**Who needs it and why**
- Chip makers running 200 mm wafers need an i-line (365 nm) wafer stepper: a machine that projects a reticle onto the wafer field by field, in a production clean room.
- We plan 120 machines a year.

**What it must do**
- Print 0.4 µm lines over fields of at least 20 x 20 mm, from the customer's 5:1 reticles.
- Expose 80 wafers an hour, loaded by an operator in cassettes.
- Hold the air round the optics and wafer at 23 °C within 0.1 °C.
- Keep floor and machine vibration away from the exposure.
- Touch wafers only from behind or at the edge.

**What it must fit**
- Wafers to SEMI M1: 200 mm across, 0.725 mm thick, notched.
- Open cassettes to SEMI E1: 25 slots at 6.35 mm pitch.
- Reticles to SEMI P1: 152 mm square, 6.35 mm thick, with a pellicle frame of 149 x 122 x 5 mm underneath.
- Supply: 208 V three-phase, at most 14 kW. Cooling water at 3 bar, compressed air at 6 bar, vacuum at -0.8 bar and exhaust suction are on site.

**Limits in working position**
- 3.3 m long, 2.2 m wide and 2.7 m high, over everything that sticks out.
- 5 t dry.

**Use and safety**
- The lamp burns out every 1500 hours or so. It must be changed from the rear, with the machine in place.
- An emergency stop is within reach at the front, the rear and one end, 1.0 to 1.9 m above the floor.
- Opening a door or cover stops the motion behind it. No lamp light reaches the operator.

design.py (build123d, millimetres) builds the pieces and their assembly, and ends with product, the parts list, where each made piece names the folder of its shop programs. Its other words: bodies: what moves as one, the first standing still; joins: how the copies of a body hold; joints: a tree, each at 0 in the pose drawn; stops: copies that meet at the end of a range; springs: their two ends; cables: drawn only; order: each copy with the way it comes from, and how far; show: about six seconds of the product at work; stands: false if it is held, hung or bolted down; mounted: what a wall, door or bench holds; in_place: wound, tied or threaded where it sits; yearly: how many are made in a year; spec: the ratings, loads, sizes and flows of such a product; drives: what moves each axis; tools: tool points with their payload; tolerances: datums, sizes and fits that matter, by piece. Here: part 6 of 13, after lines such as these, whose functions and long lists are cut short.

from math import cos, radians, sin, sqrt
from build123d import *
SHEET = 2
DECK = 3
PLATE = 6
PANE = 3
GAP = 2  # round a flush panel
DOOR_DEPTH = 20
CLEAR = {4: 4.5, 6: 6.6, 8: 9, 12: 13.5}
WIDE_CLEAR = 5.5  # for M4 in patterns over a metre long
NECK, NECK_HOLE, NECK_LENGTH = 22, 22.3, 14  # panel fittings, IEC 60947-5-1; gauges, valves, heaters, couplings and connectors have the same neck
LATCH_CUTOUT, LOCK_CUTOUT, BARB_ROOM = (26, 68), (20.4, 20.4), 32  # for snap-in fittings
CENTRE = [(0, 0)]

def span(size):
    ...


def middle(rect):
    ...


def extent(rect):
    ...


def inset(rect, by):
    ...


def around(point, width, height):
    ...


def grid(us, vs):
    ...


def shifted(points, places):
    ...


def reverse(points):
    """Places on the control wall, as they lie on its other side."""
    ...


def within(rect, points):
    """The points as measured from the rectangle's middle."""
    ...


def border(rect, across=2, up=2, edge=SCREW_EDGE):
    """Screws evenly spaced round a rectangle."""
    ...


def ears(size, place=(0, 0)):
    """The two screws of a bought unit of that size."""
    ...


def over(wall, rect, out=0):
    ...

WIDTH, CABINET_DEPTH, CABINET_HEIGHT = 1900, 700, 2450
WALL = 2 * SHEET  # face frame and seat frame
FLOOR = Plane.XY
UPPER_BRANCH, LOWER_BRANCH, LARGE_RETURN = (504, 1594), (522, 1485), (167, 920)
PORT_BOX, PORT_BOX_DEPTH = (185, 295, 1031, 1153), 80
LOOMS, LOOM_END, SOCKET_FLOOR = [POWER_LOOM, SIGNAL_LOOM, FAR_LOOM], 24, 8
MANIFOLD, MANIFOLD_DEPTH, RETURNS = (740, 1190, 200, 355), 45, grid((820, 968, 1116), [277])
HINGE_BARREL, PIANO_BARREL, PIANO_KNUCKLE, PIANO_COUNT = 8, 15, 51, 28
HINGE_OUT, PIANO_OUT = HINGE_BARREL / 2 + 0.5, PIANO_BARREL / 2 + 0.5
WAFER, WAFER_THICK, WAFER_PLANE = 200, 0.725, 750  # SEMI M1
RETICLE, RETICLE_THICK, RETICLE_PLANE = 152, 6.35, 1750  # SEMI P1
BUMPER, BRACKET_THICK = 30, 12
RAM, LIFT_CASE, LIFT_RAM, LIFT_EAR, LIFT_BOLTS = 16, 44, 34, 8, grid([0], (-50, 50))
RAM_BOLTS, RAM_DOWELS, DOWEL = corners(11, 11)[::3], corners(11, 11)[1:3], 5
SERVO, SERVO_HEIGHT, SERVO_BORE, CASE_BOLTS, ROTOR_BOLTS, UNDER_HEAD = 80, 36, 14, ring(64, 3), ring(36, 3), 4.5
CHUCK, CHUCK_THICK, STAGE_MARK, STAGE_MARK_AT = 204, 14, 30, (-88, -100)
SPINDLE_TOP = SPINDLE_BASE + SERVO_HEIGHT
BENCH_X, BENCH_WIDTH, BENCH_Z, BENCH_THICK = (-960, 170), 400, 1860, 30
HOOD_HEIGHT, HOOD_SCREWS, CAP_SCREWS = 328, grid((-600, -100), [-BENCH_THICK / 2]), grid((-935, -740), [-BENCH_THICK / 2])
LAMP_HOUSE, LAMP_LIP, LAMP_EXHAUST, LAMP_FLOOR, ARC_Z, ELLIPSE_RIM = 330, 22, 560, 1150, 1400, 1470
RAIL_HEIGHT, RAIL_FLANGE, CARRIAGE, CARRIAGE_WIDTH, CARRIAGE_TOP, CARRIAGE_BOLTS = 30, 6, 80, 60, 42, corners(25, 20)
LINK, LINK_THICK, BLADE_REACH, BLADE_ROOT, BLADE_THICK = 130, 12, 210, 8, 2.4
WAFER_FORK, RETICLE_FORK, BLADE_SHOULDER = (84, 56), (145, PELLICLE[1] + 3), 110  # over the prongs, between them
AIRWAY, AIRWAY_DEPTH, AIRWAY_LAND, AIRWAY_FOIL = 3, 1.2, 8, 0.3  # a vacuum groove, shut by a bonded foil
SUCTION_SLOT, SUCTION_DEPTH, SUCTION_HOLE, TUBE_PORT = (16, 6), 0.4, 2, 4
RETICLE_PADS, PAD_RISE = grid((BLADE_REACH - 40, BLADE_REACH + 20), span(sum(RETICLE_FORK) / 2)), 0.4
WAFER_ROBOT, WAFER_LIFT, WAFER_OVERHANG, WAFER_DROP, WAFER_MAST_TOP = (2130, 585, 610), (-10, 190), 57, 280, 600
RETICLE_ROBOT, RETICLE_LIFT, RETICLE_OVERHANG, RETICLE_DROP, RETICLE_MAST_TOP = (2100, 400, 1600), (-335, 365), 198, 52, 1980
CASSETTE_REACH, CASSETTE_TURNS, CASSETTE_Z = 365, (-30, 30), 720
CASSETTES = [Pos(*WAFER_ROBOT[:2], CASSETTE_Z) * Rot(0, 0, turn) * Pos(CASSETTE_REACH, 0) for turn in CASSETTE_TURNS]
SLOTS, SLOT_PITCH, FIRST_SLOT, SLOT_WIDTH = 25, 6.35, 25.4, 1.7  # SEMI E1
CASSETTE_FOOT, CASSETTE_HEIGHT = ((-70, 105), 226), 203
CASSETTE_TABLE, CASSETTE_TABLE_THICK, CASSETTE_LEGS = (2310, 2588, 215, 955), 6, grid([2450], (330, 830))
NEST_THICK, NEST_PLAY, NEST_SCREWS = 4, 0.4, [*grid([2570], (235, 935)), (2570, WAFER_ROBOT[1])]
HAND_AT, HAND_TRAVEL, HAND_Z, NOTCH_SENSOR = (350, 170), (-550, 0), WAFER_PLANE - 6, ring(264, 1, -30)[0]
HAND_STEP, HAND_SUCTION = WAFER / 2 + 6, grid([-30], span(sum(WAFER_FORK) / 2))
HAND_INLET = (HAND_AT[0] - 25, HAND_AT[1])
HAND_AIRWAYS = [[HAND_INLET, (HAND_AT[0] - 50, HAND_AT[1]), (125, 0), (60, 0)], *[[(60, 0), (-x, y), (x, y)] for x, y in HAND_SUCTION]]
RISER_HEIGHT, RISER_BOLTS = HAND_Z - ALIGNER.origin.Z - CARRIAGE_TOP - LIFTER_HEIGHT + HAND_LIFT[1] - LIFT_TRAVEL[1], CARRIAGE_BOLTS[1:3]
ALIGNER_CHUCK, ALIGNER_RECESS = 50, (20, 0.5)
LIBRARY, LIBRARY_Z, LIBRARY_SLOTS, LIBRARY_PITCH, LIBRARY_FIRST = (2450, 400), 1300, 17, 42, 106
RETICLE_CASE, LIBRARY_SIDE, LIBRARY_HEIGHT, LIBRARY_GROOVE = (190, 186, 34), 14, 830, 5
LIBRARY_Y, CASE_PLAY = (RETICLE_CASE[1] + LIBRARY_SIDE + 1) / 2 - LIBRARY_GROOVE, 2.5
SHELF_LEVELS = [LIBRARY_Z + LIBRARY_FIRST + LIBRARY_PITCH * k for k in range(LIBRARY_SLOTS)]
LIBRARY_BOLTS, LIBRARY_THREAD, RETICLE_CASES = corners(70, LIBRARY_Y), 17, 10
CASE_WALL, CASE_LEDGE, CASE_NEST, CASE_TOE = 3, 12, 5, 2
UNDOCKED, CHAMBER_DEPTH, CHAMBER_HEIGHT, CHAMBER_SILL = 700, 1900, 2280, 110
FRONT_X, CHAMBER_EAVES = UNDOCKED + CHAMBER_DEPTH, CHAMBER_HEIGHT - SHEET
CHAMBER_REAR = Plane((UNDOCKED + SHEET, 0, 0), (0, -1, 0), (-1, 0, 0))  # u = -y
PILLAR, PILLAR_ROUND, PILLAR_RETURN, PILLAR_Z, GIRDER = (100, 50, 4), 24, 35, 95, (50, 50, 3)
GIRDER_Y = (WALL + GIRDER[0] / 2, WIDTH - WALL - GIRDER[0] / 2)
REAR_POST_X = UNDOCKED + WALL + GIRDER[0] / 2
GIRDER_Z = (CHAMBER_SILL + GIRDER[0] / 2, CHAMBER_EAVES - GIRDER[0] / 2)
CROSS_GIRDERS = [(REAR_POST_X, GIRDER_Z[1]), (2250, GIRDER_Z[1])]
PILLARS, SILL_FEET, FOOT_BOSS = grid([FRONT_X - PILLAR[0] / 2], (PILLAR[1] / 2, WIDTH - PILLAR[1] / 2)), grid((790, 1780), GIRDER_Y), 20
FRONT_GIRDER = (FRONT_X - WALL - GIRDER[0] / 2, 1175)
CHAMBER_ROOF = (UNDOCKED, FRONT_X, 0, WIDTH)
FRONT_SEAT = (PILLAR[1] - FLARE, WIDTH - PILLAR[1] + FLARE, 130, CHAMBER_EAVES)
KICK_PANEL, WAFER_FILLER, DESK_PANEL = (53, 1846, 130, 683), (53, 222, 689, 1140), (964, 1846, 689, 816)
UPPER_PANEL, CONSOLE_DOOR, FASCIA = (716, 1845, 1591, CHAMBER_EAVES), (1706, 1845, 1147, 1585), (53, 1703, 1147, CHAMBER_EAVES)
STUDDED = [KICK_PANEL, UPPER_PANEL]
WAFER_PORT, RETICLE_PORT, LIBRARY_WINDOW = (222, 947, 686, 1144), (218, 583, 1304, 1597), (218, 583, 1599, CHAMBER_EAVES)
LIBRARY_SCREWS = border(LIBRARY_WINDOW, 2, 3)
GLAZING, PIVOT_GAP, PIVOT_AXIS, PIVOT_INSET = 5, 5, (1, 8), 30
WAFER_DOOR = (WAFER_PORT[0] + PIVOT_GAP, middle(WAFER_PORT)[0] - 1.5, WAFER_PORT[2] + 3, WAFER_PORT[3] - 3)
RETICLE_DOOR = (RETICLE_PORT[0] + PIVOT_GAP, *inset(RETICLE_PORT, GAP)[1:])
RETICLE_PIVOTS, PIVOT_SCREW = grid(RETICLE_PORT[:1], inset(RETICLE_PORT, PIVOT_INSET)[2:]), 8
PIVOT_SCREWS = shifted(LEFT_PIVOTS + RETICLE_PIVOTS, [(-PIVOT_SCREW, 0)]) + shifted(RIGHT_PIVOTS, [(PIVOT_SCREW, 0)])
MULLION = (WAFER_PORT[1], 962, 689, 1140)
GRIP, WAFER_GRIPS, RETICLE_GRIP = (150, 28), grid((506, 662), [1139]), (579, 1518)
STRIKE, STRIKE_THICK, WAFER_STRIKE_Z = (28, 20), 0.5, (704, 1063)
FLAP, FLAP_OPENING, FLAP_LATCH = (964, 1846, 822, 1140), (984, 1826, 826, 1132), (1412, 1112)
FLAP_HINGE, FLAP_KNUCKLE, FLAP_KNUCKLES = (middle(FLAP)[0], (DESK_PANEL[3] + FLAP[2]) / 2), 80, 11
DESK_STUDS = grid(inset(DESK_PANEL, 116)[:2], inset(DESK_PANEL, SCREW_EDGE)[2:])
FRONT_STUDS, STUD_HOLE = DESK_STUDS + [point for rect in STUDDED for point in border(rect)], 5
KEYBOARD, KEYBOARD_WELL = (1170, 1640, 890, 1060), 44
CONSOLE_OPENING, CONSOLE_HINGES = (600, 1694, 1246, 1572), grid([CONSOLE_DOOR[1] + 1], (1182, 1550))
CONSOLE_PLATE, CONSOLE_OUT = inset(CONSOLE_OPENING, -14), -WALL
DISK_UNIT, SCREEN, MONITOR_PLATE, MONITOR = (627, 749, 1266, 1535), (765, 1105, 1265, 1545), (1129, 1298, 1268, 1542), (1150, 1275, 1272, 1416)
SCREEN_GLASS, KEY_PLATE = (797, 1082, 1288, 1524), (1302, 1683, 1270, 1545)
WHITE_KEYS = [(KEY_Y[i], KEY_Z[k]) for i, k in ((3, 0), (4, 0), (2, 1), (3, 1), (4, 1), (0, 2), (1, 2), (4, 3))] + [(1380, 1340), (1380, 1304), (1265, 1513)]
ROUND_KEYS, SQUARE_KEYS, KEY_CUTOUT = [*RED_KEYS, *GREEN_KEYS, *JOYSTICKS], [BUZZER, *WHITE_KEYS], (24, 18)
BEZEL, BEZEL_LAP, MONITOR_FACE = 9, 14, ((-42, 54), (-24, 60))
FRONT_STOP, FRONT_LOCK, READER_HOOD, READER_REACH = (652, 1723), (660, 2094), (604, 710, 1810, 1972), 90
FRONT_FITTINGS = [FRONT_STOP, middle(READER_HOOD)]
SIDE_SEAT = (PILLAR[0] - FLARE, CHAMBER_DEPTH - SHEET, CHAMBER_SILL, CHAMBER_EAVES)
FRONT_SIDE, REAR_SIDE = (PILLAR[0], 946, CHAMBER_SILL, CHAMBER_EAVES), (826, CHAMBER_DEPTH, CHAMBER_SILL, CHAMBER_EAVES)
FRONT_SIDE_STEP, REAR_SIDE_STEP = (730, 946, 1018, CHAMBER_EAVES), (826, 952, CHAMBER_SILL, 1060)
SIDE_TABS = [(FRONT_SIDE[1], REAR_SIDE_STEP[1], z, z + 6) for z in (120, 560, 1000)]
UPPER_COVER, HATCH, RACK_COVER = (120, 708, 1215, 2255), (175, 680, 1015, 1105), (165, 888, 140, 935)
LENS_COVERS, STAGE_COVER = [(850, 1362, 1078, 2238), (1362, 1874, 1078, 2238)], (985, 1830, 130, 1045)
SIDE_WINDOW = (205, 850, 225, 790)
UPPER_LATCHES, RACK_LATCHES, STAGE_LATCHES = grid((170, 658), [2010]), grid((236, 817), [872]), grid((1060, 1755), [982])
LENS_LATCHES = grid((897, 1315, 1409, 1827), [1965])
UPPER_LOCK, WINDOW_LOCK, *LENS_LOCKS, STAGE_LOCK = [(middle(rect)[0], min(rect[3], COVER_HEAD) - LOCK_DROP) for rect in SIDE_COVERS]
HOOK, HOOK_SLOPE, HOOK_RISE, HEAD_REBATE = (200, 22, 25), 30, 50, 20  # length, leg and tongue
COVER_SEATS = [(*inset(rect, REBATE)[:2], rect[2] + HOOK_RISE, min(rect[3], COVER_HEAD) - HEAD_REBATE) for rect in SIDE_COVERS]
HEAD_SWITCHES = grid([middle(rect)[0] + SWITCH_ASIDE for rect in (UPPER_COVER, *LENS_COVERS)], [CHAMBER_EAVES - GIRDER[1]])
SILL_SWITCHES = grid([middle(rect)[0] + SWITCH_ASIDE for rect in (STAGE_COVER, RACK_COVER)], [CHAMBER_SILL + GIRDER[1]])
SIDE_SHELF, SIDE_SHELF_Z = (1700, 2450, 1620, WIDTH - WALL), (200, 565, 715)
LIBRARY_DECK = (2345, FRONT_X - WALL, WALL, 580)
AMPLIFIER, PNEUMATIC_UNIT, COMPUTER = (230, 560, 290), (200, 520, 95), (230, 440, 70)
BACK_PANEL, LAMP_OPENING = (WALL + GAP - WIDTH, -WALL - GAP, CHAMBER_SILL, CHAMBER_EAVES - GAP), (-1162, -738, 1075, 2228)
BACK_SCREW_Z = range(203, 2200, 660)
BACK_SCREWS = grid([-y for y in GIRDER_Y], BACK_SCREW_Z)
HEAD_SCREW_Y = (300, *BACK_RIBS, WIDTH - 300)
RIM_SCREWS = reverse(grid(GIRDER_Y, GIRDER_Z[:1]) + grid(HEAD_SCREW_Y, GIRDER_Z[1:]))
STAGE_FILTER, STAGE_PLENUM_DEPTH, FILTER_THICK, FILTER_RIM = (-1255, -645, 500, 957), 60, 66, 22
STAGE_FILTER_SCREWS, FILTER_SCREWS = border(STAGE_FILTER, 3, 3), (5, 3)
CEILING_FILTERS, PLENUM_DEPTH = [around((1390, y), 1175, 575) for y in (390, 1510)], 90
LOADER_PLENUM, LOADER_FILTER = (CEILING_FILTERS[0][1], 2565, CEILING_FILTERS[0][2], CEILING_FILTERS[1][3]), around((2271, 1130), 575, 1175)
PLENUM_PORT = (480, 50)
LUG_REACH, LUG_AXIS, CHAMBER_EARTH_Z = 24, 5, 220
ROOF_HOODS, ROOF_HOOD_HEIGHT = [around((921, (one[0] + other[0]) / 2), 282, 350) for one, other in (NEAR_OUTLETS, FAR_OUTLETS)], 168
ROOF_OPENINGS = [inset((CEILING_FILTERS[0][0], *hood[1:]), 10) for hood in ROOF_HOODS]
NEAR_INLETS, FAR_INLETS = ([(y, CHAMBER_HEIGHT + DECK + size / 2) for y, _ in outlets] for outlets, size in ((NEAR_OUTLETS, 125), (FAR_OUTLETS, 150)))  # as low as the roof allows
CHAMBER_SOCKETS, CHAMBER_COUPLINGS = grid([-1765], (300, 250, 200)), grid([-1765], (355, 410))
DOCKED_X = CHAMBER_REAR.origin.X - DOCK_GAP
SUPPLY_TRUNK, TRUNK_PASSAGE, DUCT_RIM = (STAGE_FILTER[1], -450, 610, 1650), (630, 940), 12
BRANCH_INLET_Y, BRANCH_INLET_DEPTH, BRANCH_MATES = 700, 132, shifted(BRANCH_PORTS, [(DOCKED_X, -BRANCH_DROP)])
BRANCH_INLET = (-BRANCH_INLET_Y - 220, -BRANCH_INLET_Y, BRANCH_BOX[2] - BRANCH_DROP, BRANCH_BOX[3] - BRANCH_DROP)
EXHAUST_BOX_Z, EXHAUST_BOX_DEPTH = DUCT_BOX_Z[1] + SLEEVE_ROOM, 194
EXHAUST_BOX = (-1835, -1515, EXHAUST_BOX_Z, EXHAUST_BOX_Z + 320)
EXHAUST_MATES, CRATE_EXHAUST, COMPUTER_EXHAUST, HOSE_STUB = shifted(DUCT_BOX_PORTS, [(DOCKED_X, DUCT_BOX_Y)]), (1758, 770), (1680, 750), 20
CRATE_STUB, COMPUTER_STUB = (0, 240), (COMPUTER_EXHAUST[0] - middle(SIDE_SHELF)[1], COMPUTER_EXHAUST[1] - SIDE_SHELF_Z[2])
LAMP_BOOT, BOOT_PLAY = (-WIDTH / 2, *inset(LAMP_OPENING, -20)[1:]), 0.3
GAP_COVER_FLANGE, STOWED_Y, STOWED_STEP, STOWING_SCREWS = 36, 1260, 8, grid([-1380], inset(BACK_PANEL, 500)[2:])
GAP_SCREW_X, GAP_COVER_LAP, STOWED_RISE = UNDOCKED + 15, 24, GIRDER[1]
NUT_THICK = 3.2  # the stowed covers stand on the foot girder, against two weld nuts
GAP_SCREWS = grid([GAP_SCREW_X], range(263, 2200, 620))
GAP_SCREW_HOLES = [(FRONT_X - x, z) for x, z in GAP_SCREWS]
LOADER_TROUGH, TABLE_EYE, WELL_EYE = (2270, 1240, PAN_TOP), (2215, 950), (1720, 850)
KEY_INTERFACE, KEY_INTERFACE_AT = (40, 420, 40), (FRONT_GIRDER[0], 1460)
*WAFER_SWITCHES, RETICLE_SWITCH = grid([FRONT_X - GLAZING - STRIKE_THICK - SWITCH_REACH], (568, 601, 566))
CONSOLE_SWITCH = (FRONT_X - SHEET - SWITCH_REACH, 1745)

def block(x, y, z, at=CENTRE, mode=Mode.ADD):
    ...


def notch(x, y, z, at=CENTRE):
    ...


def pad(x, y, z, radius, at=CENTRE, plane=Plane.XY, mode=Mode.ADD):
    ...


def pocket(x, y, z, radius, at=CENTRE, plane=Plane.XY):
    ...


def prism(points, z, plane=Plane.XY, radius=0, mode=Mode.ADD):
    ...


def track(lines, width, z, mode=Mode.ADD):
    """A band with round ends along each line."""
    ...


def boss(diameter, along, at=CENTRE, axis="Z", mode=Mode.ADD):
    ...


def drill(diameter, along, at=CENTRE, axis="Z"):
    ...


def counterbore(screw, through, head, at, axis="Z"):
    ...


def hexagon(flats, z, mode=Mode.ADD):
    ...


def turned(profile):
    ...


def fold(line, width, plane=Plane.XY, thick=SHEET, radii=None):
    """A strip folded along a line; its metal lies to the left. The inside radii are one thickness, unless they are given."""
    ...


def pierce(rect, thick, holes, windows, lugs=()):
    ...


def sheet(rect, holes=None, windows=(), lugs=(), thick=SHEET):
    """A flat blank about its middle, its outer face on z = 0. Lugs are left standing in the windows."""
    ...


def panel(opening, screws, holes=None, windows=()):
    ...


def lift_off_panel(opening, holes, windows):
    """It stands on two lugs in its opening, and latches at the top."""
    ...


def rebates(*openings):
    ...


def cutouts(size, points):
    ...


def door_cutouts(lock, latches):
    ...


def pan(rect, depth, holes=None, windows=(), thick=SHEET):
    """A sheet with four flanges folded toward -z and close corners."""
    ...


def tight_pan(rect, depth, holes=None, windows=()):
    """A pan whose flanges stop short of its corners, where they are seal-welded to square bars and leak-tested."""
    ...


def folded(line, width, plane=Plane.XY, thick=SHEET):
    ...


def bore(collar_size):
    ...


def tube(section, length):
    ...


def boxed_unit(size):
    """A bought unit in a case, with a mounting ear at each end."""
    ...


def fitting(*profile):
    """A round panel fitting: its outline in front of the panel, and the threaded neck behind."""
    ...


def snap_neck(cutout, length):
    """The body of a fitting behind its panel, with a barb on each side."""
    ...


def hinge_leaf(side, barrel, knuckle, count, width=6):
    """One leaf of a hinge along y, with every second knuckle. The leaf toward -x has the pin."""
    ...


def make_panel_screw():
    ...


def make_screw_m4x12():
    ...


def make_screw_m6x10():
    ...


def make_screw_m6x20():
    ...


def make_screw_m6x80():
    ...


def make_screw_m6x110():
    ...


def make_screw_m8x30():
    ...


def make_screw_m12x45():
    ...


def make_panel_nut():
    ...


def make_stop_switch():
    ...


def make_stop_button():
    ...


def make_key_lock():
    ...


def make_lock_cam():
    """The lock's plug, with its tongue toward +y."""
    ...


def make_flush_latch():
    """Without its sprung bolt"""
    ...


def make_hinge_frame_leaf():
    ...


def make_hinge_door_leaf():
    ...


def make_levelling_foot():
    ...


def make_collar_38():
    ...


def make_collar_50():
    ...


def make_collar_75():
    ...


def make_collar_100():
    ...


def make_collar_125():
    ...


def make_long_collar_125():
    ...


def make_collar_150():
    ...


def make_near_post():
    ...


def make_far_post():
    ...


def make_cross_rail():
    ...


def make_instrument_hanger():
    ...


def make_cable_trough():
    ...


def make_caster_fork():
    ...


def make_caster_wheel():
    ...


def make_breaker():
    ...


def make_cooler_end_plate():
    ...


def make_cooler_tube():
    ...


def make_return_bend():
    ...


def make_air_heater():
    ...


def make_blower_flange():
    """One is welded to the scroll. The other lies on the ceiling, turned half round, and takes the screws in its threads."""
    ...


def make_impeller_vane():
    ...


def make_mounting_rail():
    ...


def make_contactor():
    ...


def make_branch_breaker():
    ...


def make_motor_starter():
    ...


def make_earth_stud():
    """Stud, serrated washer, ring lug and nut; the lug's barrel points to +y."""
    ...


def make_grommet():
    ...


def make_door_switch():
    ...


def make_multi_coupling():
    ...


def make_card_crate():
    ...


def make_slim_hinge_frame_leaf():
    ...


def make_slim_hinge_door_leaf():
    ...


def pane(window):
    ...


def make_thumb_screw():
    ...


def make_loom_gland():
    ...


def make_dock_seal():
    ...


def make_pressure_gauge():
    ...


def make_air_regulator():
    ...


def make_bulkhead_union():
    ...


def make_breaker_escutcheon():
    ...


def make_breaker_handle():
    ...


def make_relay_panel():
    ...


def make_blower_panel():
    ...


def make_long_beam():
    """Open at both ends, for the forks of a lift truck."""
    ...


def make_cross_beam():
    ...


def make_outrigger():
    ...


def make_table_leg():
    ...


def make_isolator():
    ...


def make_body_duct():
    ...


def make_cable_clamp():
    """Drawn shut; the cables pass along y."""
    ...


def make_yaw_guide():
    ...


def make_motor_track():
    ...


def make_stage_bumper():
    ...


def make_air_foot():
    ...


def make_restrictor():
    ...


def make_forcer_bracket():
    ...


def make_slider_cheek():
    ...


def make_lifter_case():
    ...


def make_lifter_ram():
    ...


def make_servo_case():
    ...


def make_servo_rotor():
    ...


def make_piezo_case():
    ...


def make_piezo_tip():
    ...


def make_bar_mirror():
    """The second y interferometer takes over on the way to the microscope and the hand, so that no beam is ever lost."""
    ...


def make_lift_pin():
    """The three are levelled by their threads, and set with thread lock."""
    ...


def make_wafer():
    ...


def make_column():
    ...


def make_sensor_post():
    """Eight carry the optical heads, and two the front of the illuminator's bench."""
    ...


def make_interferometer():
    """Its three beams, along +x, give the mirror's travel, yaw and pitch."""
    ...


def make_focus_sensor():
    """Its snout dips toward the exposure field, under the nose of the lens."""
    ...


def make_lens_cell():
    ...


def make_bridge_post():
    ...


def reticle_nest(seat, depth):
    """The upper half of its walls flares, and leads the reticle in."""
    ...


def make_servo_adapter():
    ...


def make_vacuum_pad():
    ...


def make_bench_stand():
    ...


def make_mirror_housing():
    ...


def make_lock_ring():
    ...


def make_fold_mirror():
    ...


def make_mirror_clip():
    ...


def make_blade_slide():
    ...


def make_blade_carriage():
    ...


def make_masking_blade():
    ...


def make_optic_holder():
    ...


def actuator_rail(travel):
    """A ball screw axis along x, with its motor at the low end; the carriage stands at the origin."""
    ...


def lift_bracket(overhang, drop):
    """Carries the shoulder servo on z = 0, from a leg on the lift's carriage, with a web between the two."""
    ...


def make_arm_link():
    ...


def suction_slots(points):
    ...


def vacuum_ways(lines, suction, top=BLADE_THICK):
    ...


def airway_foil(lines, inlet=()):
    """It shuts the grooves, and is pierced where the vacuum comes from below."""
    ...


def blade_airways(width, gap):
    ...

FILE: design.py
def end_effector(width, gap, throat, corner, pads=()):
    lines, edge = blade_airways(width, gap), [(0, 26), (BLADE_SHOULDER, width / 2), (BLADE_REACH + 50, width / 2)]
    with BuildPart() as piece:
        boss(56, (0, BLADE_ROOT))
        prism([*[(x, -y) for x, y in edge], *edge[::-1]], (0, BLADE_THICK), radius=4)
        pocket((BLADE_REACH - throat, 2 * BLADE_REACH), gap, (0, BLADE_THICK), corner)
        counterbore(4, (0, BLADE_ROOT), (UNDER_HEAD, BLADE_ROOT), ROTOR_BOLTS)
        if pads:
            track(suction_slots(pads), SUCTION_SLOT[1] + 3, (0, BLADE_THICK + PAD_RISE))
            vacuum_ways(lines, pads, BLADE_THICK + PAD_RISE)
        else:
            vacuum_ways(lines, [line[-1] for line in lines])
    return piece.part


def make_wafer_lift_rail():
    return actuator_rail(WAFER_LIFT)


def make_actuator_carriage():
    with BuildPart() as piece:
        block(CARRIAGE, 40, (10.05, CARRIAGE_TOP))
        block(CARRIAGE, CARRIAGE_WIDTH, (RAIL_HEIGHT + 1, CARRIAGE_TOP))
        drill(6, (CARRIAGE_TOP - 10, CARRIAGE_TOP), CARRIAGE_BOLTS)
    return piece.part


def make_wafer_lift_bracket():
    return lift_bracket(WAFER_OVERHANG, WAFER_DROP)


def make_wafer_blade():
    return end_effector(*WAFER_FORK, WAFER_FORK[1] / 2, 20)


def make_wafer_blade_foil():
    return airway_foil(blade_airways(*WAFER_FORK), CENTRE)


def make_reticle_lift_rail():
    return actuator_rail(RETICLE_LIFT)


def make_reticle_lift_bracket():
    return lift_bracket(RETICLE_OVERHANG, RETICLE_DROP)


def make_reticle_blade():
    """Four raised pads take the reticle by its blank margins, outside the pellicle."""
    return end_effector(*RETICLE_FORK, RETICLE / 2 + 6, 6, RETICLE_PADS)


def make_reticle_blade_foil():
    return airway_foil(blade_airways(*RETICLE_FORK), CENTRE)


def make_aligner_chuck():
    with BuildPart() as piece:
        boss(ALIGNER_CHUCK, (0, CHUCK_THICK))
        drill(ALIGNER_RECESS[0], (CHUCK_THICK - ALIGNER_RECESS[1], CHUCK_THICK))
        drill(AIRWAY, (0, CHUCK_THICK))
        counterbore(4, (0, CHUCK_THICK), (UNDER_HEAD, CHUCK_THICK), ROTOR_BOLTS)
    return piece.part


def make_notch_sensor():
    wafer = SPINDLE_TOP + CHUCK_THICK
    with BuildPart() as piece:
        block((-42, 8), 20, (0, wafer + 24))
        notch((-42, -8), 20, (wafer - 14, wafer + 10))
        boss(6, (-10, 0))
    return piece.part


def make_hand_rail():
    return actuator_rail(HAND_TRAVEL)


def make_hand_riser():
    with BuildPart() as piece:
        pad(2 * LIFT_BOLTS[1][1] + 20, CARRIAGE_WIDTH, (0, RISER_HEIGHT), 6)
        counterbore(6, (0, RISER_HEIGHT), (BRACKET_THICK, RISER_HEIGHT), RISER_BOLTS)
        drill(6, (0, RISER_HEIGHT), [(y, x) for x, y in LIFT_BOLTS])
    return piece.part


def make_send_in_hand():
    (x, y), (width, gap), tip = HAND_AT, WAFER_FORK, -50
    with BuildPart() as piece:
        prism([(tip, -width / 2), (130, -width / 2), (x + 40, y - 30), (x + 40, y + 30), (x - 45, y + 30), (120, width / 2), (tip, width / 2)], (0, BLADE_ROOT), radius=8)
        notch((tip, HAND_STEP), width, (BLADE_THICK, BLADE_ROOT))
        pocket((2 * tip, gap / 2), gap, (0, BLADE_ROOT), 26)
        drill(DOWEL, (0, BLADE_ROOT), shifted(RAM_DOWELS, [HAND_AT]))
        counterbore(4, (0, BLADE_ROOT), (UNDER_HEAD, BLADE_ROOT), shifted(RAM_BOLTS, [HAND_AT]))
        drill(TUBE_PORT, (y - AIRWAY, y + 30), [(HAND_INLET[0], BLADE_ROOT / 2)], "Y")
        drill(SUCTION_HOLE, (0, BLADE_ROOT / 2), [HAND_INLET])
        vacuum_ways(HAND_AIRWAYS, HAND_SUCTION)
    return piece.part


def make_hand_foil():
    return airway_foil(HAND_AIRWAYS)


def make_cassette_nest():
    foot = inset((*CASSETTE_FOOT[0], *span(CASSETTE_FOOT[1])), -NEST_PLAY)
    with BuildPart() as piece:
        add(sheet(CASSETTE_TABLE, {CLEAR[4]: NEST_SCREWS}, thick=NEST_THICK))
        for place in CASSETTES:
            pocket(foot[:2], foot[2:], (-NEST_THICK, 0), NEST_PLAY, plane=Plane(over(FLOOR, CASSETTE_TABLE, CASSETTE_Z).inverse() * place))
    return piece.part


def make_cassette_sensor():
    with BuildPart() as piece:
        turned([(0, -46), (4, -46), (4, -38), (6, -38), (6, -1), (0, -1)])
        hexagon(17, (-CASSETTE_TABLE_THICK - 4, -CASSETTE_TABLE_THICK))
    return piece.part


def make_wafer_cassette():
    with BuildPart() as piece:
        block(*CASSETTE_FOOT, (0, CASSETTE_HEIGHT))
        notch((-70, 60), WAFER - 12, (8, 195))
        notch((60, 105), 130, (8, 195))
        drill(WAFER - 12, (8, 195))
        with BuildSketch(*[Plane.XY.offset(FIRST_SLOT + SLOT_PITCH * k - SLOT_WIDTH / 2) for k in range(SLOTS)]):
            with Locations((-WAFER / 2, 0)):
                SlotCenterToCenter(WAFER, WAFER + 2.5)
        extrude(amount=SLOT_WIDTH, mode=Mode.SUBTRACT)
    return piece.part


# ---- Chamber: welded frame


def make_pillar():
    """A folded section with a round outer corner, about its middle. The left one stands on its head."""
    x, y, wall = PILLAR[0] / 2, PILLAR[1] / 2, PILLAR[2]
    with BuildPart() as piece:
        fold([(x - PILLAR_RETURN, -y), (x, -y), (x, y), (-x, y), (-x, -y)], CHAMBER_EAVES - PILLAR_Z, thick=wall, radii=(wall, PILLAR_ROUND - wall, wall))
    return piece.part


def make_side_girder():
    with BuildPart() as piece:
        add(tube(GIRDER, CHAMBER_DEPTH - PILLAR[0] - GIRDER[0] - WALL))
        drill(18, (-GIRDER[1] / 2, 0), [(0, x - REAR_POST_X - GIRDER[0] / 2) for x, _ in SILL_FEET[::2]], "Y")
        for wall, switches in (((-GIRDER[1] / 2, 0), HEAD_SWITCHES), ((0, GIRDER[1] / 2), SILL_SWITCHES)):
            drill(4, wall, [(0, FRONT_X - u - REAR_POST_X - GIRDER[0] / 2) for u, _ in switches], "Y")
    return piece.part


def make_rear_post():
    with BuildPart() as piece:
        add(tube(GIRDER, CHAMBER_EAVES - CHAMBER_SILL))
        drill(6, (-GIRDER[1] / 2, 0), [(0, CHAMBER_EARTH_Z - CHAMBER_SILL)], "Y")
        drill(4, (-GIRDER[0] / 2, 0), [(0, z - CHAMBER_SILL) for z in (GIRDER_Z[0], *BACK_SCREW_Z)], "X")
        drill(4, GIRDER[1], shifted(GAP_SCREWS, [(-REAR_POST_X, -CHAMBER_SILL)]), "Y")
    return piece.part


def make_cross_girder():
    end = GIRDER_Y[1] - GIRDER[0] / 2
    with BuildPart() as piece:
        add(tube(GIRDER, GIRDER_Y[1] - GIRDER_Y[0] - GIRDER[0]))
        drill(4, (-GIRDER[0] / 2, 0), [(0, end - y) for y in HEAD_SCREW_Y], "X")
    return piece.part


def make_front_girder():
    *bolts, switch = [(x - FRONT_GIRDER[0], WIDTH - PILLAR[1] - y) for x, y in (*ears(KEY_INTERFACE, KEY_INTERFACE_AT), CONSOLE_SWITCH)]
    with BuildPart() as piece:
        add(tube(GIRDER, WIDTH - 2 * PILLAR[1]))
        drill(6, (0, GIRDER[1] / 2), bolts, "Y")
        drill(4, (0, GIRDER[1] / 2), [switch], "Y")
    return piece.part


def make_library_post():
    return tube(GIRDER, LIBRARY_Z - PLATE - FRONT_GIRDER[1] - GIRDER[1] / 2)


def make_sole_plate():
    with BuildPart() as piece:
        pad(*PILLAR[:2], (-FOOT_BOSS, 0), PILLAR_ROUND)
        drill(16, (-FOOT_BOSS, 0))
    return piece.part


def make_side_seat_frame():
    return sheet(SIDE_SEAT, {4: border(HATCH), CLEAR[4]: GAP_SCREW_HOLES}, [*COVER_SEATS, *rebates(HATCH), *cutouts((24, 24), shifted(HEAD_SWITCHES, [(0, -11)])), *cutouts((24, 40), shifted(SILL_SWITCHES, [(0, 19)]))])


def make_front_side_frame():
    """It is cut with the rear frame of that side; three small tabs across their seam keep it even."""
    with BuildPart() as piece:
        add(sheet(FRONT_SIDE, None, [UPPER_COVER, HATCH, RACK_COVER, FRONT_SIDE_STEP], SIDE_TABS))
        add(Pos(*within(FRONT_SIDE, [middle(REAR_SIDE)])[0]) * sheet(REAR_SIDE, {CLEAR[4]: GAP_SCREW_HOLES}, [*LENS_COVERS, STAGE_COVER, REAR_SIDE_STEP]))
    return piece.part


def make_side_shelf():
    bolts = [(y, x) for unit in (AMPLIFIER, PNEUMATIC_UNIT, COMPUTER) for x, y in ears(unit)]
    length, depth = extent(SIDE_SHELF)
    with BuildPart() as piece:
        add(pan(SIDE_SHELF, DOOR_DEPTH, {6: shifted(bolts, [middle(SIDE_SHELF)])}, thick=DECK))
        notch(length - 72, (depth / 2 - 6, depth / 2), (-DOOR_DEPTH, 0))  # clears the cover's pane
    return piece.part


def make_library_deck():
    return sheet(LIBRARY_DECK, {CLEAR[6]: shifted(LIBRARY_BOLTS, [LIBRARY]), 4: [RETICLE_SWITCH]}, [(FRONT_X - PILLAR[0], FRONT_X, 0, PILLAR[1])], thick=PLATE)


def make_front_seat_frame():
    windows = [*rebates(*STUDDED, LIBRARY_WINDOW, CONSOLE_DOOR), WAFER_PORT, RETICLE_PORT, FLAP_OPENING, CONSOLE_OPENING]
    return sheet(FRONT_SEAT, {STUD_HOLE: FRONT_STUDS, CLEAR[4]: PIVOT_SCREWS, 4: LIBRARY_SCREWS, NECK_HOLE: FRONT_FITTINGS, BARB_ROOM: [FRONT_LOCK]}, windows)


def make_console_plate():
    units = [DISK_UNIT, SCREEN, MONITOR]
    screws = [point for rect in units for point in bezel_screws(rect)]
    return sheet(CONSOLE_PLATE, {NECK_HOLE: ROUND_KEYS, BARB_ROOM: SQUARE_KEYS, CLEAR[4]: screws}, [inset(rect, BEZEL_LAP - 0.5) for rect in units])


def make_keyboard_well():
    return pan(inset(FLAP_OPENING, -WALL), KEYBOARD_WELL, {16: [(WELL_EYE[0], sum(FLAP_OPENING[2:]) - WELL_EYE[1])]})


def make_fascia():
    """The filler and the mullion beside the wafer doors are cut with it, and hang by small tabs until they are welded on."""
    upper_right = (UPPER_PANEL[0] - 3, FASCIA[1], UPPER_PANEL[2] - 3, CHAMBER_EAVES)
    tabs = [(y - 3, y + 3, MULLION[3], FASCIA[2]) for y in (*inset(WAFER_FILLER, 10)[:2], middle(MULLION)[0])]
    with BuildPart() as piece:
        add(sheet(FASCIA, {CLEAR[4]: PIVOT_SCREWS[2:4], NECK_HOLE: FRONT_FITTINGS}, [(*RETICLE_PORT[:3], CHAMBER_EAVES), CONSOLE_OPENING, upper_right, around(FRONT_LOCK, *LOCK_CUTOUT)]))
        pierce(FASCIA, SHEET, {CLEAR[4]: PIVOT_SCREWS[:2] + PIVOT_SCREWS[4:]}, [], [*tabs, WAFER_FILLER, MULLION])
    return piece.part


def make_console_door():
    return sheet(CONSOLE_DOOR)


def make_chamber_roof():
    with BuildPart() as piece:
        add(sheet(CHAMBER_ROOF, None, ROOF_OPENINGS))
        fillet(piece.edges().filter_by(Axis.Z).group_by(Axis.X)[-1], PILLAR_ROUND)
    return piece.part


def plenum_ports(x, places):
    pocket(*PLENUM_PORT, (x - SHEET, x + SHEET), 10, grid(places, [-PLENUM_DEPTH / 2]), Plane.YZ)


def make_ceiling_plenum():
    rect = CEILING_FILTERS[0]
    with BuildPart() as piece:
        add(tight_pan(rect, PLENUM_DEPTH, {4: border(rect, *FILTER_SCREWS)}, [inset(rect, 40)]))
        plenum_ports(extent(rect)[0] / 2, [0])
    return piece.part


def make_loader_plenum():
    """It takes air from both ceiling plenums, and is seal-welded round the cross girder. Drawn as seen from below."""
    rect, (x, y) = (*LOADER_FILTER[:2], WIDTH - LOADER_FILTER[3], WIDTH - LOADER_FILTER[2]), middle(LOADER_PLENUM)
    with BuildPart() as piece:
        add(tight_pan(LOADER_PLENUM, PLENUM_DEPTH, {4: border(rect, *FILTER_SCREWS[::-1])}, [inset(rect, 40)]))
        plenum_ports(LOADER_PLENUM[0] - x, [middle(other)[1] - y for other in CEILING_FILTERS])
        pocket(GIRDER[0], 2 * GIRDER[1], WIDTH, 2 * GIRDER[2], [(CROSS_GIRDERS[1][0] - x, -PLENUM_DEPTH)], Plane.XZ)
    return piece.part


def make_corner_bar():
    """One length closes the corners of the plenums and of the shallower drain pan"""
    with BuildPart() as piece:
        block(WALL, WALL, (-PLENUM_DEPTH, 0))
    return piece.part


def inlet_hood(rect, size, inlets):
    back = -extent(rect)[0] / 2
    with BuildPart() as piece:
        add(pan(rect, ROOF_HOOD_HEIGHT))
        drill(bore(size), (back, back + SHEET), shifted(inlets, [(-middle(rect)[1], -CHAMBER_HEIGHT - ROOF_HOOD_HEIGHT)]), "X")
    return piece.part


def make_roof_hood():
    return inlet_hood(ROOF_HOODS[0], 125, NEAR_INLETS)


def make_far_roof_hood():
    return inlet_hood(ROOF_HOODS[1], 150, FAR_INLETS)


def front_panel(rect):
    return sheet(rect, {4: border(rect)})


def make_panel_stud():
    with BuildPart() as piece:
        boss(4, (0, 10))
    return piece.part


def make_stud_nut():
    with BuildPart() as piece:
        hexagon(7, (0, NUT_THICK))
        drill(4, (0, NUT_THICK))
    return piece.part


def make_desk_panel():
    return sheet(DESK_PANEL, {4: DESK_STUDS})


def make_keyboard_flap():
    return sheet(FLAP, None, [around(FLAP_LATCH, *LATCH_CUTOUT[::-1])])


def make_torque_hinge_frame_leaf():
    return hinge_leaf(-1, HINGE_BARREL, FLAP_KNUCKLE, FLAP_KNUCKLES)


def make_torque_hinge_flap_leaf():
    """A heel on each knuckle meets the other leaf at 90 degrees."""
    knuckles = grid([0], [FLAP_KNUCKLE * (k - FLAP_KNUCKLES // 2) for k in range(1, FLAP_KNUCKLES, 2)])
    with BuildPart() as piece:
        add(hinge_leaf(1, HINGE_BARREL, FLAP_KNUCKLE, FLAP_KNUCKLES))
        block((SHEET - HINGE_OUT, 1.5), FLAP_KNUCKLE - 2, (HINGE_OUT + 2.5, HINGE_OUT + 6.5), knuckles)
    return piece.part


def make_keyboard():
    with BuildPart() as piece:
        pad(*extent(KEYBOARD), (0, 16), 6)
        block(430, 18, (16, 23), grid([0], range(-55, 56, 22)))
    return piece.part


# ---- Chamber: filters, library, console and side rack


def particle_filter(rect, screws):
    """Its flange comes with a foam gasket, 3 squeezed to 2; the two are drawn as one"""
    width, height = extent(rect)
    with BuildPart() as piece:
        block(width, height, (0, SHEET))
        block(width - 2 * FILTER_RIM, height - 2 * FILTER_RIM, (0, FILTER_THICK))
        notch(width - 80, height - 80, (FILTER_THICK - 5, FILTER_THICK))
        drill(WIDE_CLEAR, (0, SHEET), within(rect, screws))
    return piece.part


def make_ceiling_filter():
    return particle_filter(CEILING_FILTERS[0], border(CEILING_FILTERS[0], *FILTER_SCREWS))


def make_library_side():
    with BuildPart() as piece:
        block(RETICLE_CASE[0], LIBRARY_SIDE, (0, LIBRARY_HEIGHT))
        with BuildSketch(Plane.XZ.offset(-LIBRARY_SIDE / 2)):
            with Locations(*[(0, z - LIBRARY_Z) for z in SHELF_LEVELS]):
                Rectangle(RETICLE_CASE[0], RETICLE_CASE[2] + CASE_PLAY, align=(Align.CENTER, Align.MIN))
        extrude(amount=LIBRARY_GROOVE, mode=Mode.SUBTRACT)
        for size, depth in ((6, LIBRARY_THREAD), (5, LIBRARY_THREAD + 3)):
            for z in (0, LIBRARY_HEIGHT - depth):
                drill(size, (z, z + depth), [(x, 0) for x, _ in LIBRARY_BOLTS[::2]])
    return piece.part


def make_library_top():
    return sheet(around((0, 0), RETICLE_CASE[0], 2 * LIBRARY_Y + LIBRARY_SIDE + 10), {CLEAR[6]: LIBRARY_BOLTS}, thick=PLATE)


def bezel_screws(rect):
    return border(rect, edge=BEZEL_LAP / 2)[::3]


def console_unit(rect, depth):
    pad(*extent(rect), (0, BEZEL), 3)
    block(*extent(inset(rect, BEZEL_LAP)), (-depth, 0))
    drill(4, (0, BEZEL - 1.5), within(rect, bezel_screws(rect)))


def make_disk_unit():
    with BuildPart() as piece:
        console_unit(DISK_UNIT, 200)
        notch((6, 18), (-125, -30), (2, BEZEL))
        boss(20, (BEZEL, BEZEL + 4), grid([-33], (50, 118)))
    return piece.part


def make_touch_screen():
    with BuildPart() as piece:
        console_unit(SCREEN, 60)
        notch(*extent(SCREEN_GLASS), (BEZEL - 4, BEZEL), within(SCREEN, [middle(SCREEN_GLASS)]))
    return piece.part


def make_screen_glass():
    return sheet(inset(SCREEN_GLASS, GAP))


def make_monitor_plate():
    return sheet(MONITOR_PLATE, {CLEAR[4]: bezel_screws(MONITOR)}, [inset(MONITOR, BEZEL_LAP - 0.5), around(WHITE_KEYS[-1], *KEY_CUTOUT)])


def make_alignment_monitor():
    with BuildPart() as piece:
        console_unit(MONITOR, 240)
        pocket(*MONITOR_FACE, (BEZEL - 3, BEZEL), 10)
        boss(10, (BEZEL, BEZEL + 8), grid((-36, -12, 12, 36), [-50]))
    return piece.part


def make_key_plate():
    return sheet(KEY_PLATE, {NECK_HOLE: ROUND_KEYS}, cutouts(KEY_CUTOUT, SQUARE_KEYS[:-1]))


def push_button():
    return fitting((14, 0), (14, 6), (11, 6), (11, 9))


def make_red_key():
    return push_button()


def make_green_key():
    return push_button()


def make_white_key():
    with BuildPart() as piece:
        pad(KEY_CUTOUT[0] + 3, KEY_CUTOUT[1] + 3, (0, 4), 1)
        pad(KEY_CUTOUT[0] - 2, KEY_CUTOUT[1] - 2, (4, 7), 1)
        snap_neck(KEY_CUTOUT, NECK_LENGTH)
    return piece.part


def make_joystick():
    return fitting((20, 0), (20, 4), (5, 12), (4, 30), (8, 34), (6, 44))


def make_buzzer():
    with BuildPart() as piece:
        pad(42, 42, (0, 6), 3)
        snap_neck(KEY_CUTOUT, NECK_LENGTH)
    return piece.part


def make_code_reader():
    width, height = extent(READER_HOOD)
    chin, brow = Vector(-height / 2, 45), Vector(-25, READER_REACH)
    with BuildPart() as piece:
        prism([(-height / 2, 0), (height / 2, 0), (height / 2 - 12, 35), (-5, READER_REACH), (brow.X, brow.Y), (chin.X, chin.Y)], width, Plane.YZ)
        fold([tuple(chin + (brow - chin) * share) for share in (0.2, 0.85)], 88, Plane.YZ, 1)  # its window
        boss(NECK, (-NECK_LENGTH, 0))
    return piece.part


def exhaust_stub(size, unit, point):
    along = (unit[1] / 2, unit[1] / 2 + HOSE_STUB)
    boss(size, along, [point], "Y")
    drill(bore(size), along, [point], "Y")


def make_amplifier_crate():
    """Twelve cards of three axes each, with their handles toward the side window."""
    face, cards = AMPLIFIER[0] / 2, grid([0], range(-242, 243, 44))
    with BuildPart() as piece:
        add(boxed_unit(AMPLIFIER))
        exhaust_stub(75, AMPLIFIER, CRATE_STUB)
        block((face, face + 2.5), 42, (14, AMPLIFIER[2] - 14), cards)
        for z in (24, AMPLIFIER[2] - 34):
            block((face, face + 14), 30, (z, z + 10), cards)
    return piece.part


def make_pneumatic_unit():
    with BuildPart() as piece:
        add(boxed_unit((*PNEUMATIC_UNIT[:2], 35)))
        block(150, 26, (35, PNEUMATIC_UNIT[2]), grid([0], range(-220, 221, 40)))
    return piece.part


def make_console_computer():
    with BuildPart() as piece:
        add(boxed_unit(COMPUTER))
        exhaust_stub(50, COMPUTER, COMPUTER_STUB)
    return piece.part


def make_key_interface():
    return boxed_unit(KEY_INTERFACE)


# ---- Chamber: covers, windows and doors


def make_pivot_post():
    with BuildPart() as piece:
        block((-14, 0), 30, (0, PIVOT_AXIS[1]))
        boss(8, 30, [PIVOT_AXIS], "Y")
        drill(4, (0, 6), [(-PIVOT_SCREW, 0)])
    return piece.part


def make_pivot_clip():
    with BuildPart() as piece:
        block((PIVOT_GAP - 1.5, 28), 42, (-GLAZING - 1.5, 1.5))
        notch((PIVOT_GAP, 28), 42, (-GLAZING, 0))
        for ends in ((-21, -15.3), (15.3, 21)):
            boss(8, ends, [PIVOT_AXIS], "Y")
            block((PIVOT_GAP - 1.5, 8), ends, (0, PIVOT_AXIS[1]))
    return piece.part


def make_wafer_door():
    return sheet(WAFER_DOOR, thick=GLAZING)


def make_reticle_door():
    return sheet(RETICLE_DOOR, thick=GLAZING)


def make_door_grip():
    return folded([(-GRIP[1], 0), (0, 0), (0, 14)], GRIP[0], Plane.YZ)


def make_door_strike():
    """Clipped over the edge of a glazed door, for its magnet catch."""
    return folded([(-STRIKE[0], 0), (STRIKE_THICK, 0), (STRIKE_THICK, -GLAZING), (-STRIKE[0], -GLAZING)], STRIKE[1], Plane.XZ, STRIKE_THICK)


def make_kick_panel():
    return front_panel(KICK_PANEL)


def make_upper_panel():
    return front_panel(UPPER_PANEL)


def make_reticle_case():
    """The reticle lies by its edges in a nest, with room for the blade under it. The flange stops the case in the library, and two toes drop behind the ledges."""
    length, width, height = RETICLE_CASE
    room = (-length / 2, length / 2 - 4)
    with BuildPart() as piece:
        block(length, width, (0, height))
        notch(room, width - 24, (CASE_LEDGE + CASE_NEST, height - CASE_WALL))
        notch(room, RETICLE_FORK[0] + 2, (CASE_WALL, height - CASE_WALL))
        reticle_nest(CASE_LEDGE, CASE_NEST)
        block((length / 2, length / 2 + CASE_WALL), width + 14, (0, height))
        block((length / 2, length / 2 + 16), 80, (12, 18))
        for y in ((-width / 2, 8 - width / 2), (width / 2 - 8, width / 2)):
            prism([(-length / 2, 6), (-length / 2, 0), (-length / 2 - 0.3, -CASE_TOE), (-length / 2 - 5, 2), (-length / 2 - 5, 6)], y, Plane.XZ)
    return piece.part


def make_library_window():
    return sheet(inset(LIBRARY_WINDOW, 1), {CLEAR[4]: LIBRARY_SCREWS}, thick=PANE)


def make_side_hatch():
    return panel(HATCH, border(HATCH))


def make_cover_hook():
    """Spot-welded inside a cover's foot. Its tongue slopes down over the seat frame, so that the cover's weight draws the foot in."""
    length, leg, tongue = HOOK
    slope = Vector(-sin(radians(HOOK_SLOPE)), -cos(radians(HOOK_SLOPE)))
    heel = Vector(0, -WALL) + slope * (SHEET / slope.Y)
    return folded([(leg, -SHEET), tuple(heel), tuple(heel + slope * tongue)], length, Plane.YZ)

def make_upper_cover():
    return lift_off_panel(UPPER_COVER, None, door_cutouts(UPPER_LOCK, UPPER_LATCHES))


def make_lens_cover():
    return lift_off_panel(LENS_COVERS[0], None, door_cutouts(LENS_LOCKS[0], LENS_LATCHES[:2]))


def make_stage_cover():
    return lift_off_panel(STAGE_COVER, None, door_cutouts(STAGE_LOCK, STAGE_LATCHES))


def make_window_cover():
    return lift_off_panel(RACK_COVER, None, [SIDE_WINDOW, *door_cutouts(WINDOW_LOCK, RACK_LATCHES)])


def make_side_pane():
    return pane(SIDE_WINDOW)


def make_back_panel():
    ports = {125: RETURNS, 150: [LARGE_RETURN], 100: [middle(PORT_BOX)], 75: [CRATE_EXHAUST], 50: [COMPUTER_EXHAUST]}
    holes = {CLEAR[4]: BACK_SCREWS + RIM_SCREWS + STOWING_SCREWS, NECK_HOLE: CHAMBER_SOCKETS + CHAMBER_COUPLINGS, 4: STAGE_FILTER_SCREWS, **{bore(size): reverse(points) for size, points in ports.items()}}
    return sheet(BACK_PANEL, holes, [LAMP_OPENING, inset(STAGE_FILTER, 40)])


def make_loom_socket():
    return fitting((15, 0), (15, 3), (13, 3), (13, LOOM_END), (10, LOOM_END), (10, SOCKET_FLOOR))


def duct_pan(rect, depth, side, passage, holes=None, windows=()):
    """A pan with a passage cut from its flange toward +u (side 1) or -u (side -1)."""
    with BuildPart() as piece:
        add(pan(rect, depth, holes, windows))
        notch(WALL, passage, (-depth, -DUCT_RIM), [(side * extent(rect)[0] / 2, -middle(rect)[1])])
    return piece.part


def make_stage_plenum():
    return duct_pan(STAGE_FILTER, STAGE_PLENUM_DEPTH, 1, TRUNK_PASSAGE, None, [inset(BRANCH_INLET, DUCT_RIM)])


def make_supply_trunk():
    """It leads the two upper branches of the stage's air down to the stage filter."""
    holes = {bore(75): reverse([UPPER_BRANCH]), bore(100): reverse([LOWER_BRANCH])}
    return duct_pan(SUPPLY_TRUNK, STAGE_PLENUM_DEPTH, -1, TRUNK_PASSAGE, holes)


def make_branch_inlet():
    side, face = extent(BRANCH_INLET)[0] / 2, CHAMBER_REAR.origin.X - STAGE_PLENUM_DEPTH - BRANCH_INLET_DEPTH
    with BuildPart() as piece:
        add(pan(BRANCH_INLET, BRANCH_INLET_DEPTH))
        drill(bore(100), (side - SHEET, side), [(z - middle(BRANCH_INLET)[1], face - x) for x, z in BRANCH_MATES], "X")
    return piece.part


def make_exhaust_box():
    """The warm air of amplifiers and computer leaves through it for the cabinet's duct box."""
    floor, face = -extent(EXHAUST_BOX)[1] / 2, CHAMBER_REAR.origin.X - EXHAUST_BOX_DEPTH
    with BuildPart() as piece:
        add(pan(EXHAUST_BOX, EXHAUST_BOX_DEPTH))
        drill(bore(125), (floor, floor + SHEET), [(-y - middle(EXHAUST_BOX)[0], face - x) for x, y in EXHAUST_MATES], "Y")
    return piece.part


def make_lamp_boot():
    """Half of the limp curtain that shuts the back panel round lamp house and hood."""
    house = (*(u - WIDTH / 2 for u in span(LAMP_HOUSE)), LAMP_FLOOR - PLATE, BENCH_Z)
    hood = (*(u - WIDTH / 2 for u in span(BENCH_WIDTH + WALL)), BENCH_Z, BENCH_Z + BENCH_THICK + HOOD_HEIGHT)
    return sheet(LAMP_BOOT, None, [inset(rect, -BOOT_PLAY) for rect in (house, hood)])


def make_gap_cover():
    """Stowed on the back panel. After docking, its flange lies on the dock seal, and its web laps the chamber's side, where it is screwed from outside."""
    seal = DOCKED_X + SHEET
    with BuildPart() as piece:
        fold([(seal - UNDOCKED - GAP_COVER_LAP, 0), (0, 0), (0, GAP_COVER_FLANGE)], (0, BACK_PANEL[3] - CHAMBER_SILL))
        drill(CLEAR[4] + 1, (0, SHEET), [(seal - x, z - CHAMBER_SILL) for x, z in GAP_SCREWS], "Y")
        drill(CLEAR[4], (0, SHEET), shifted(STOWING_SCREWS, grid((STOWED_Y, STOWED_Y + STOWED_STEP), [STOWED_RISE - CHAMBER_SILL])), "Y")
    return piece.part


def make_stage_filter():
    return particle_filter(STAGE_FILTER, STAGE_FILTER_SCREWS)


if __name__ == "__main__":
    near_post = make_near_post()
    far_post = make_far_post()
    cross_rail = make_cross_rail()
    collar_125 = make_collar_125()
    collar_75 = make_collar_75()
    collar_100 = make_collar_100()
    collar_150 = make_collar_150()
    collar_38 = make_collar_38()
    collar_50 = make_collar_50()
    hinge_frame_leaf = make_hinge_frame_leaf()
    hinge_door_leaf = make_hinge_door_leaf()
    levelling_foot = make_levelling_foot()
    caster_fork = make_caster_fork()
    caster_wheel = make_caster_wheel()
    screw_m6x10 = make_screw_m6x10()
    breaker = make_breaker()
    cooler_end_plate = make_cooler_end_plate()
    cooler_tube = make_cooler_tube()
    panel_screw = make_panel_screw()
    air_heater = make_air_heater()
    panel_nut = make_panel_nut()
    blower_flange = make_blower_flange()
    impeller_vane = make_impeller_vane()
    card_crate = make_card_crate()
    slim_hinge_frame_leaf = make_slim_hinge_frame_leaf()
    slim_hinge_door_leaf = make_slim_hinge_door_leaf()
    flush_latch = make_flush_latch()
    key_lock = make_key_lock()
    lock_cam = make_lock_cam()
    body_duct = make_body_duct()
    cable_clamp = make_cable_clamp()
    earth_stud = make_earth_stud()
    long_collar_125 = make_long_collar_125()
    thumb_screw = make_thumb_screw()
    loom_gland = make_loom_gland()
    dock_seal = make_dock_seal()
    pressure_gauge = make_pressure_gauge()
    air_regulator = make_air_regulator()
    bulkhead_union = make_bulkhead_union()
    stop_switch = make_stop_switch()
    stop_button = make_stop_button()
    breaker_escutcheon = make_breaker_escutcheon()
    breaker_handle = make_breaker_handle()
    door_strike = make_door_strike()
    outrigger = make_outrigger()
    long_beam = make_long_beam()
    cross_beam = make_cross_beam()
    table_leg = make_table_leg()
    isolator = make_isolator()
    screw_m12x45 = make_screw_m12x45()
    yaw_guide = make_yaw_guide()
    screw_m8x30 = make_screw_m8x30()
    motor_track = make_motor_track()
    screw_m6x20 = make_screw_m6x20()
    stage_bumper = make_stage_bumper()
    air_foot = make_air_foot()
    blower_panel = make_blower_panel()
    relay_panel = make_relay_panel()
    restrictor = make_restrictor()
    forcer_bracket = make_forcer_bracket()
    screw_m6x80 = make_screw_m6x80()
    slider_cheek = make_slider_cheek()
    screw_m6x110 = make_screw_m6x110()
    lifter_case = make_lifter_case()
    lifter_ram = make_lifter_ram()
    servo_case = make_servo_case()
    servo_rotor = make_servo_rotor()
    screw_m4x12 = make_screw_m4x12()
    piezo_case = make_piezo_case()
    piezo_tip = make_piezo_tip()
    bar_mirror = make_bar_mirror()
    lift_pin = make_lift_pin()
    wafer = make_wafer()
    column = make_column()
    sensor_post = make_sensor_post()
    interferometer = make_interferometer()
    focus_sensor = make_focus_sensor()
    lens_cell = make_lens_cell()
    bridge_post = make_bridge_post()
    servo_adapter = make_servo_adapter()
    vacuum_pad = make_vacuum_pad()
    bench_stand = make_bench_stand()
    mirror_housing = make_mirror_housing()
    lock_ring = make_lock_ring()
    fold_mirror = make_fold_mirror()
    mirror_clip = make_mirror_clip()
    blade_slide = make_blade_slide()
    blade_carriage = make_blade_carriage()
    masking_blade = make_masking_blade()
    optic_holder = make_optic_holder()
    arm_link = make_arm_link()
    return_bend = make_return_bend()
    instrument_hanger = make_instrument_hanger()
    cable_trough = make_cable_trough()
    mounting_rail = make_mounting_rail()
    contactor = make_contactor()
    branch_breaker = make_branch_breaker()
    motor_starter = make_motor_starter()
    grommet = make_grommet()
    door_switch = make_door_switch()
    multi_coupling = make_multi_coupling()
    loom_socket = make_loom_socket()
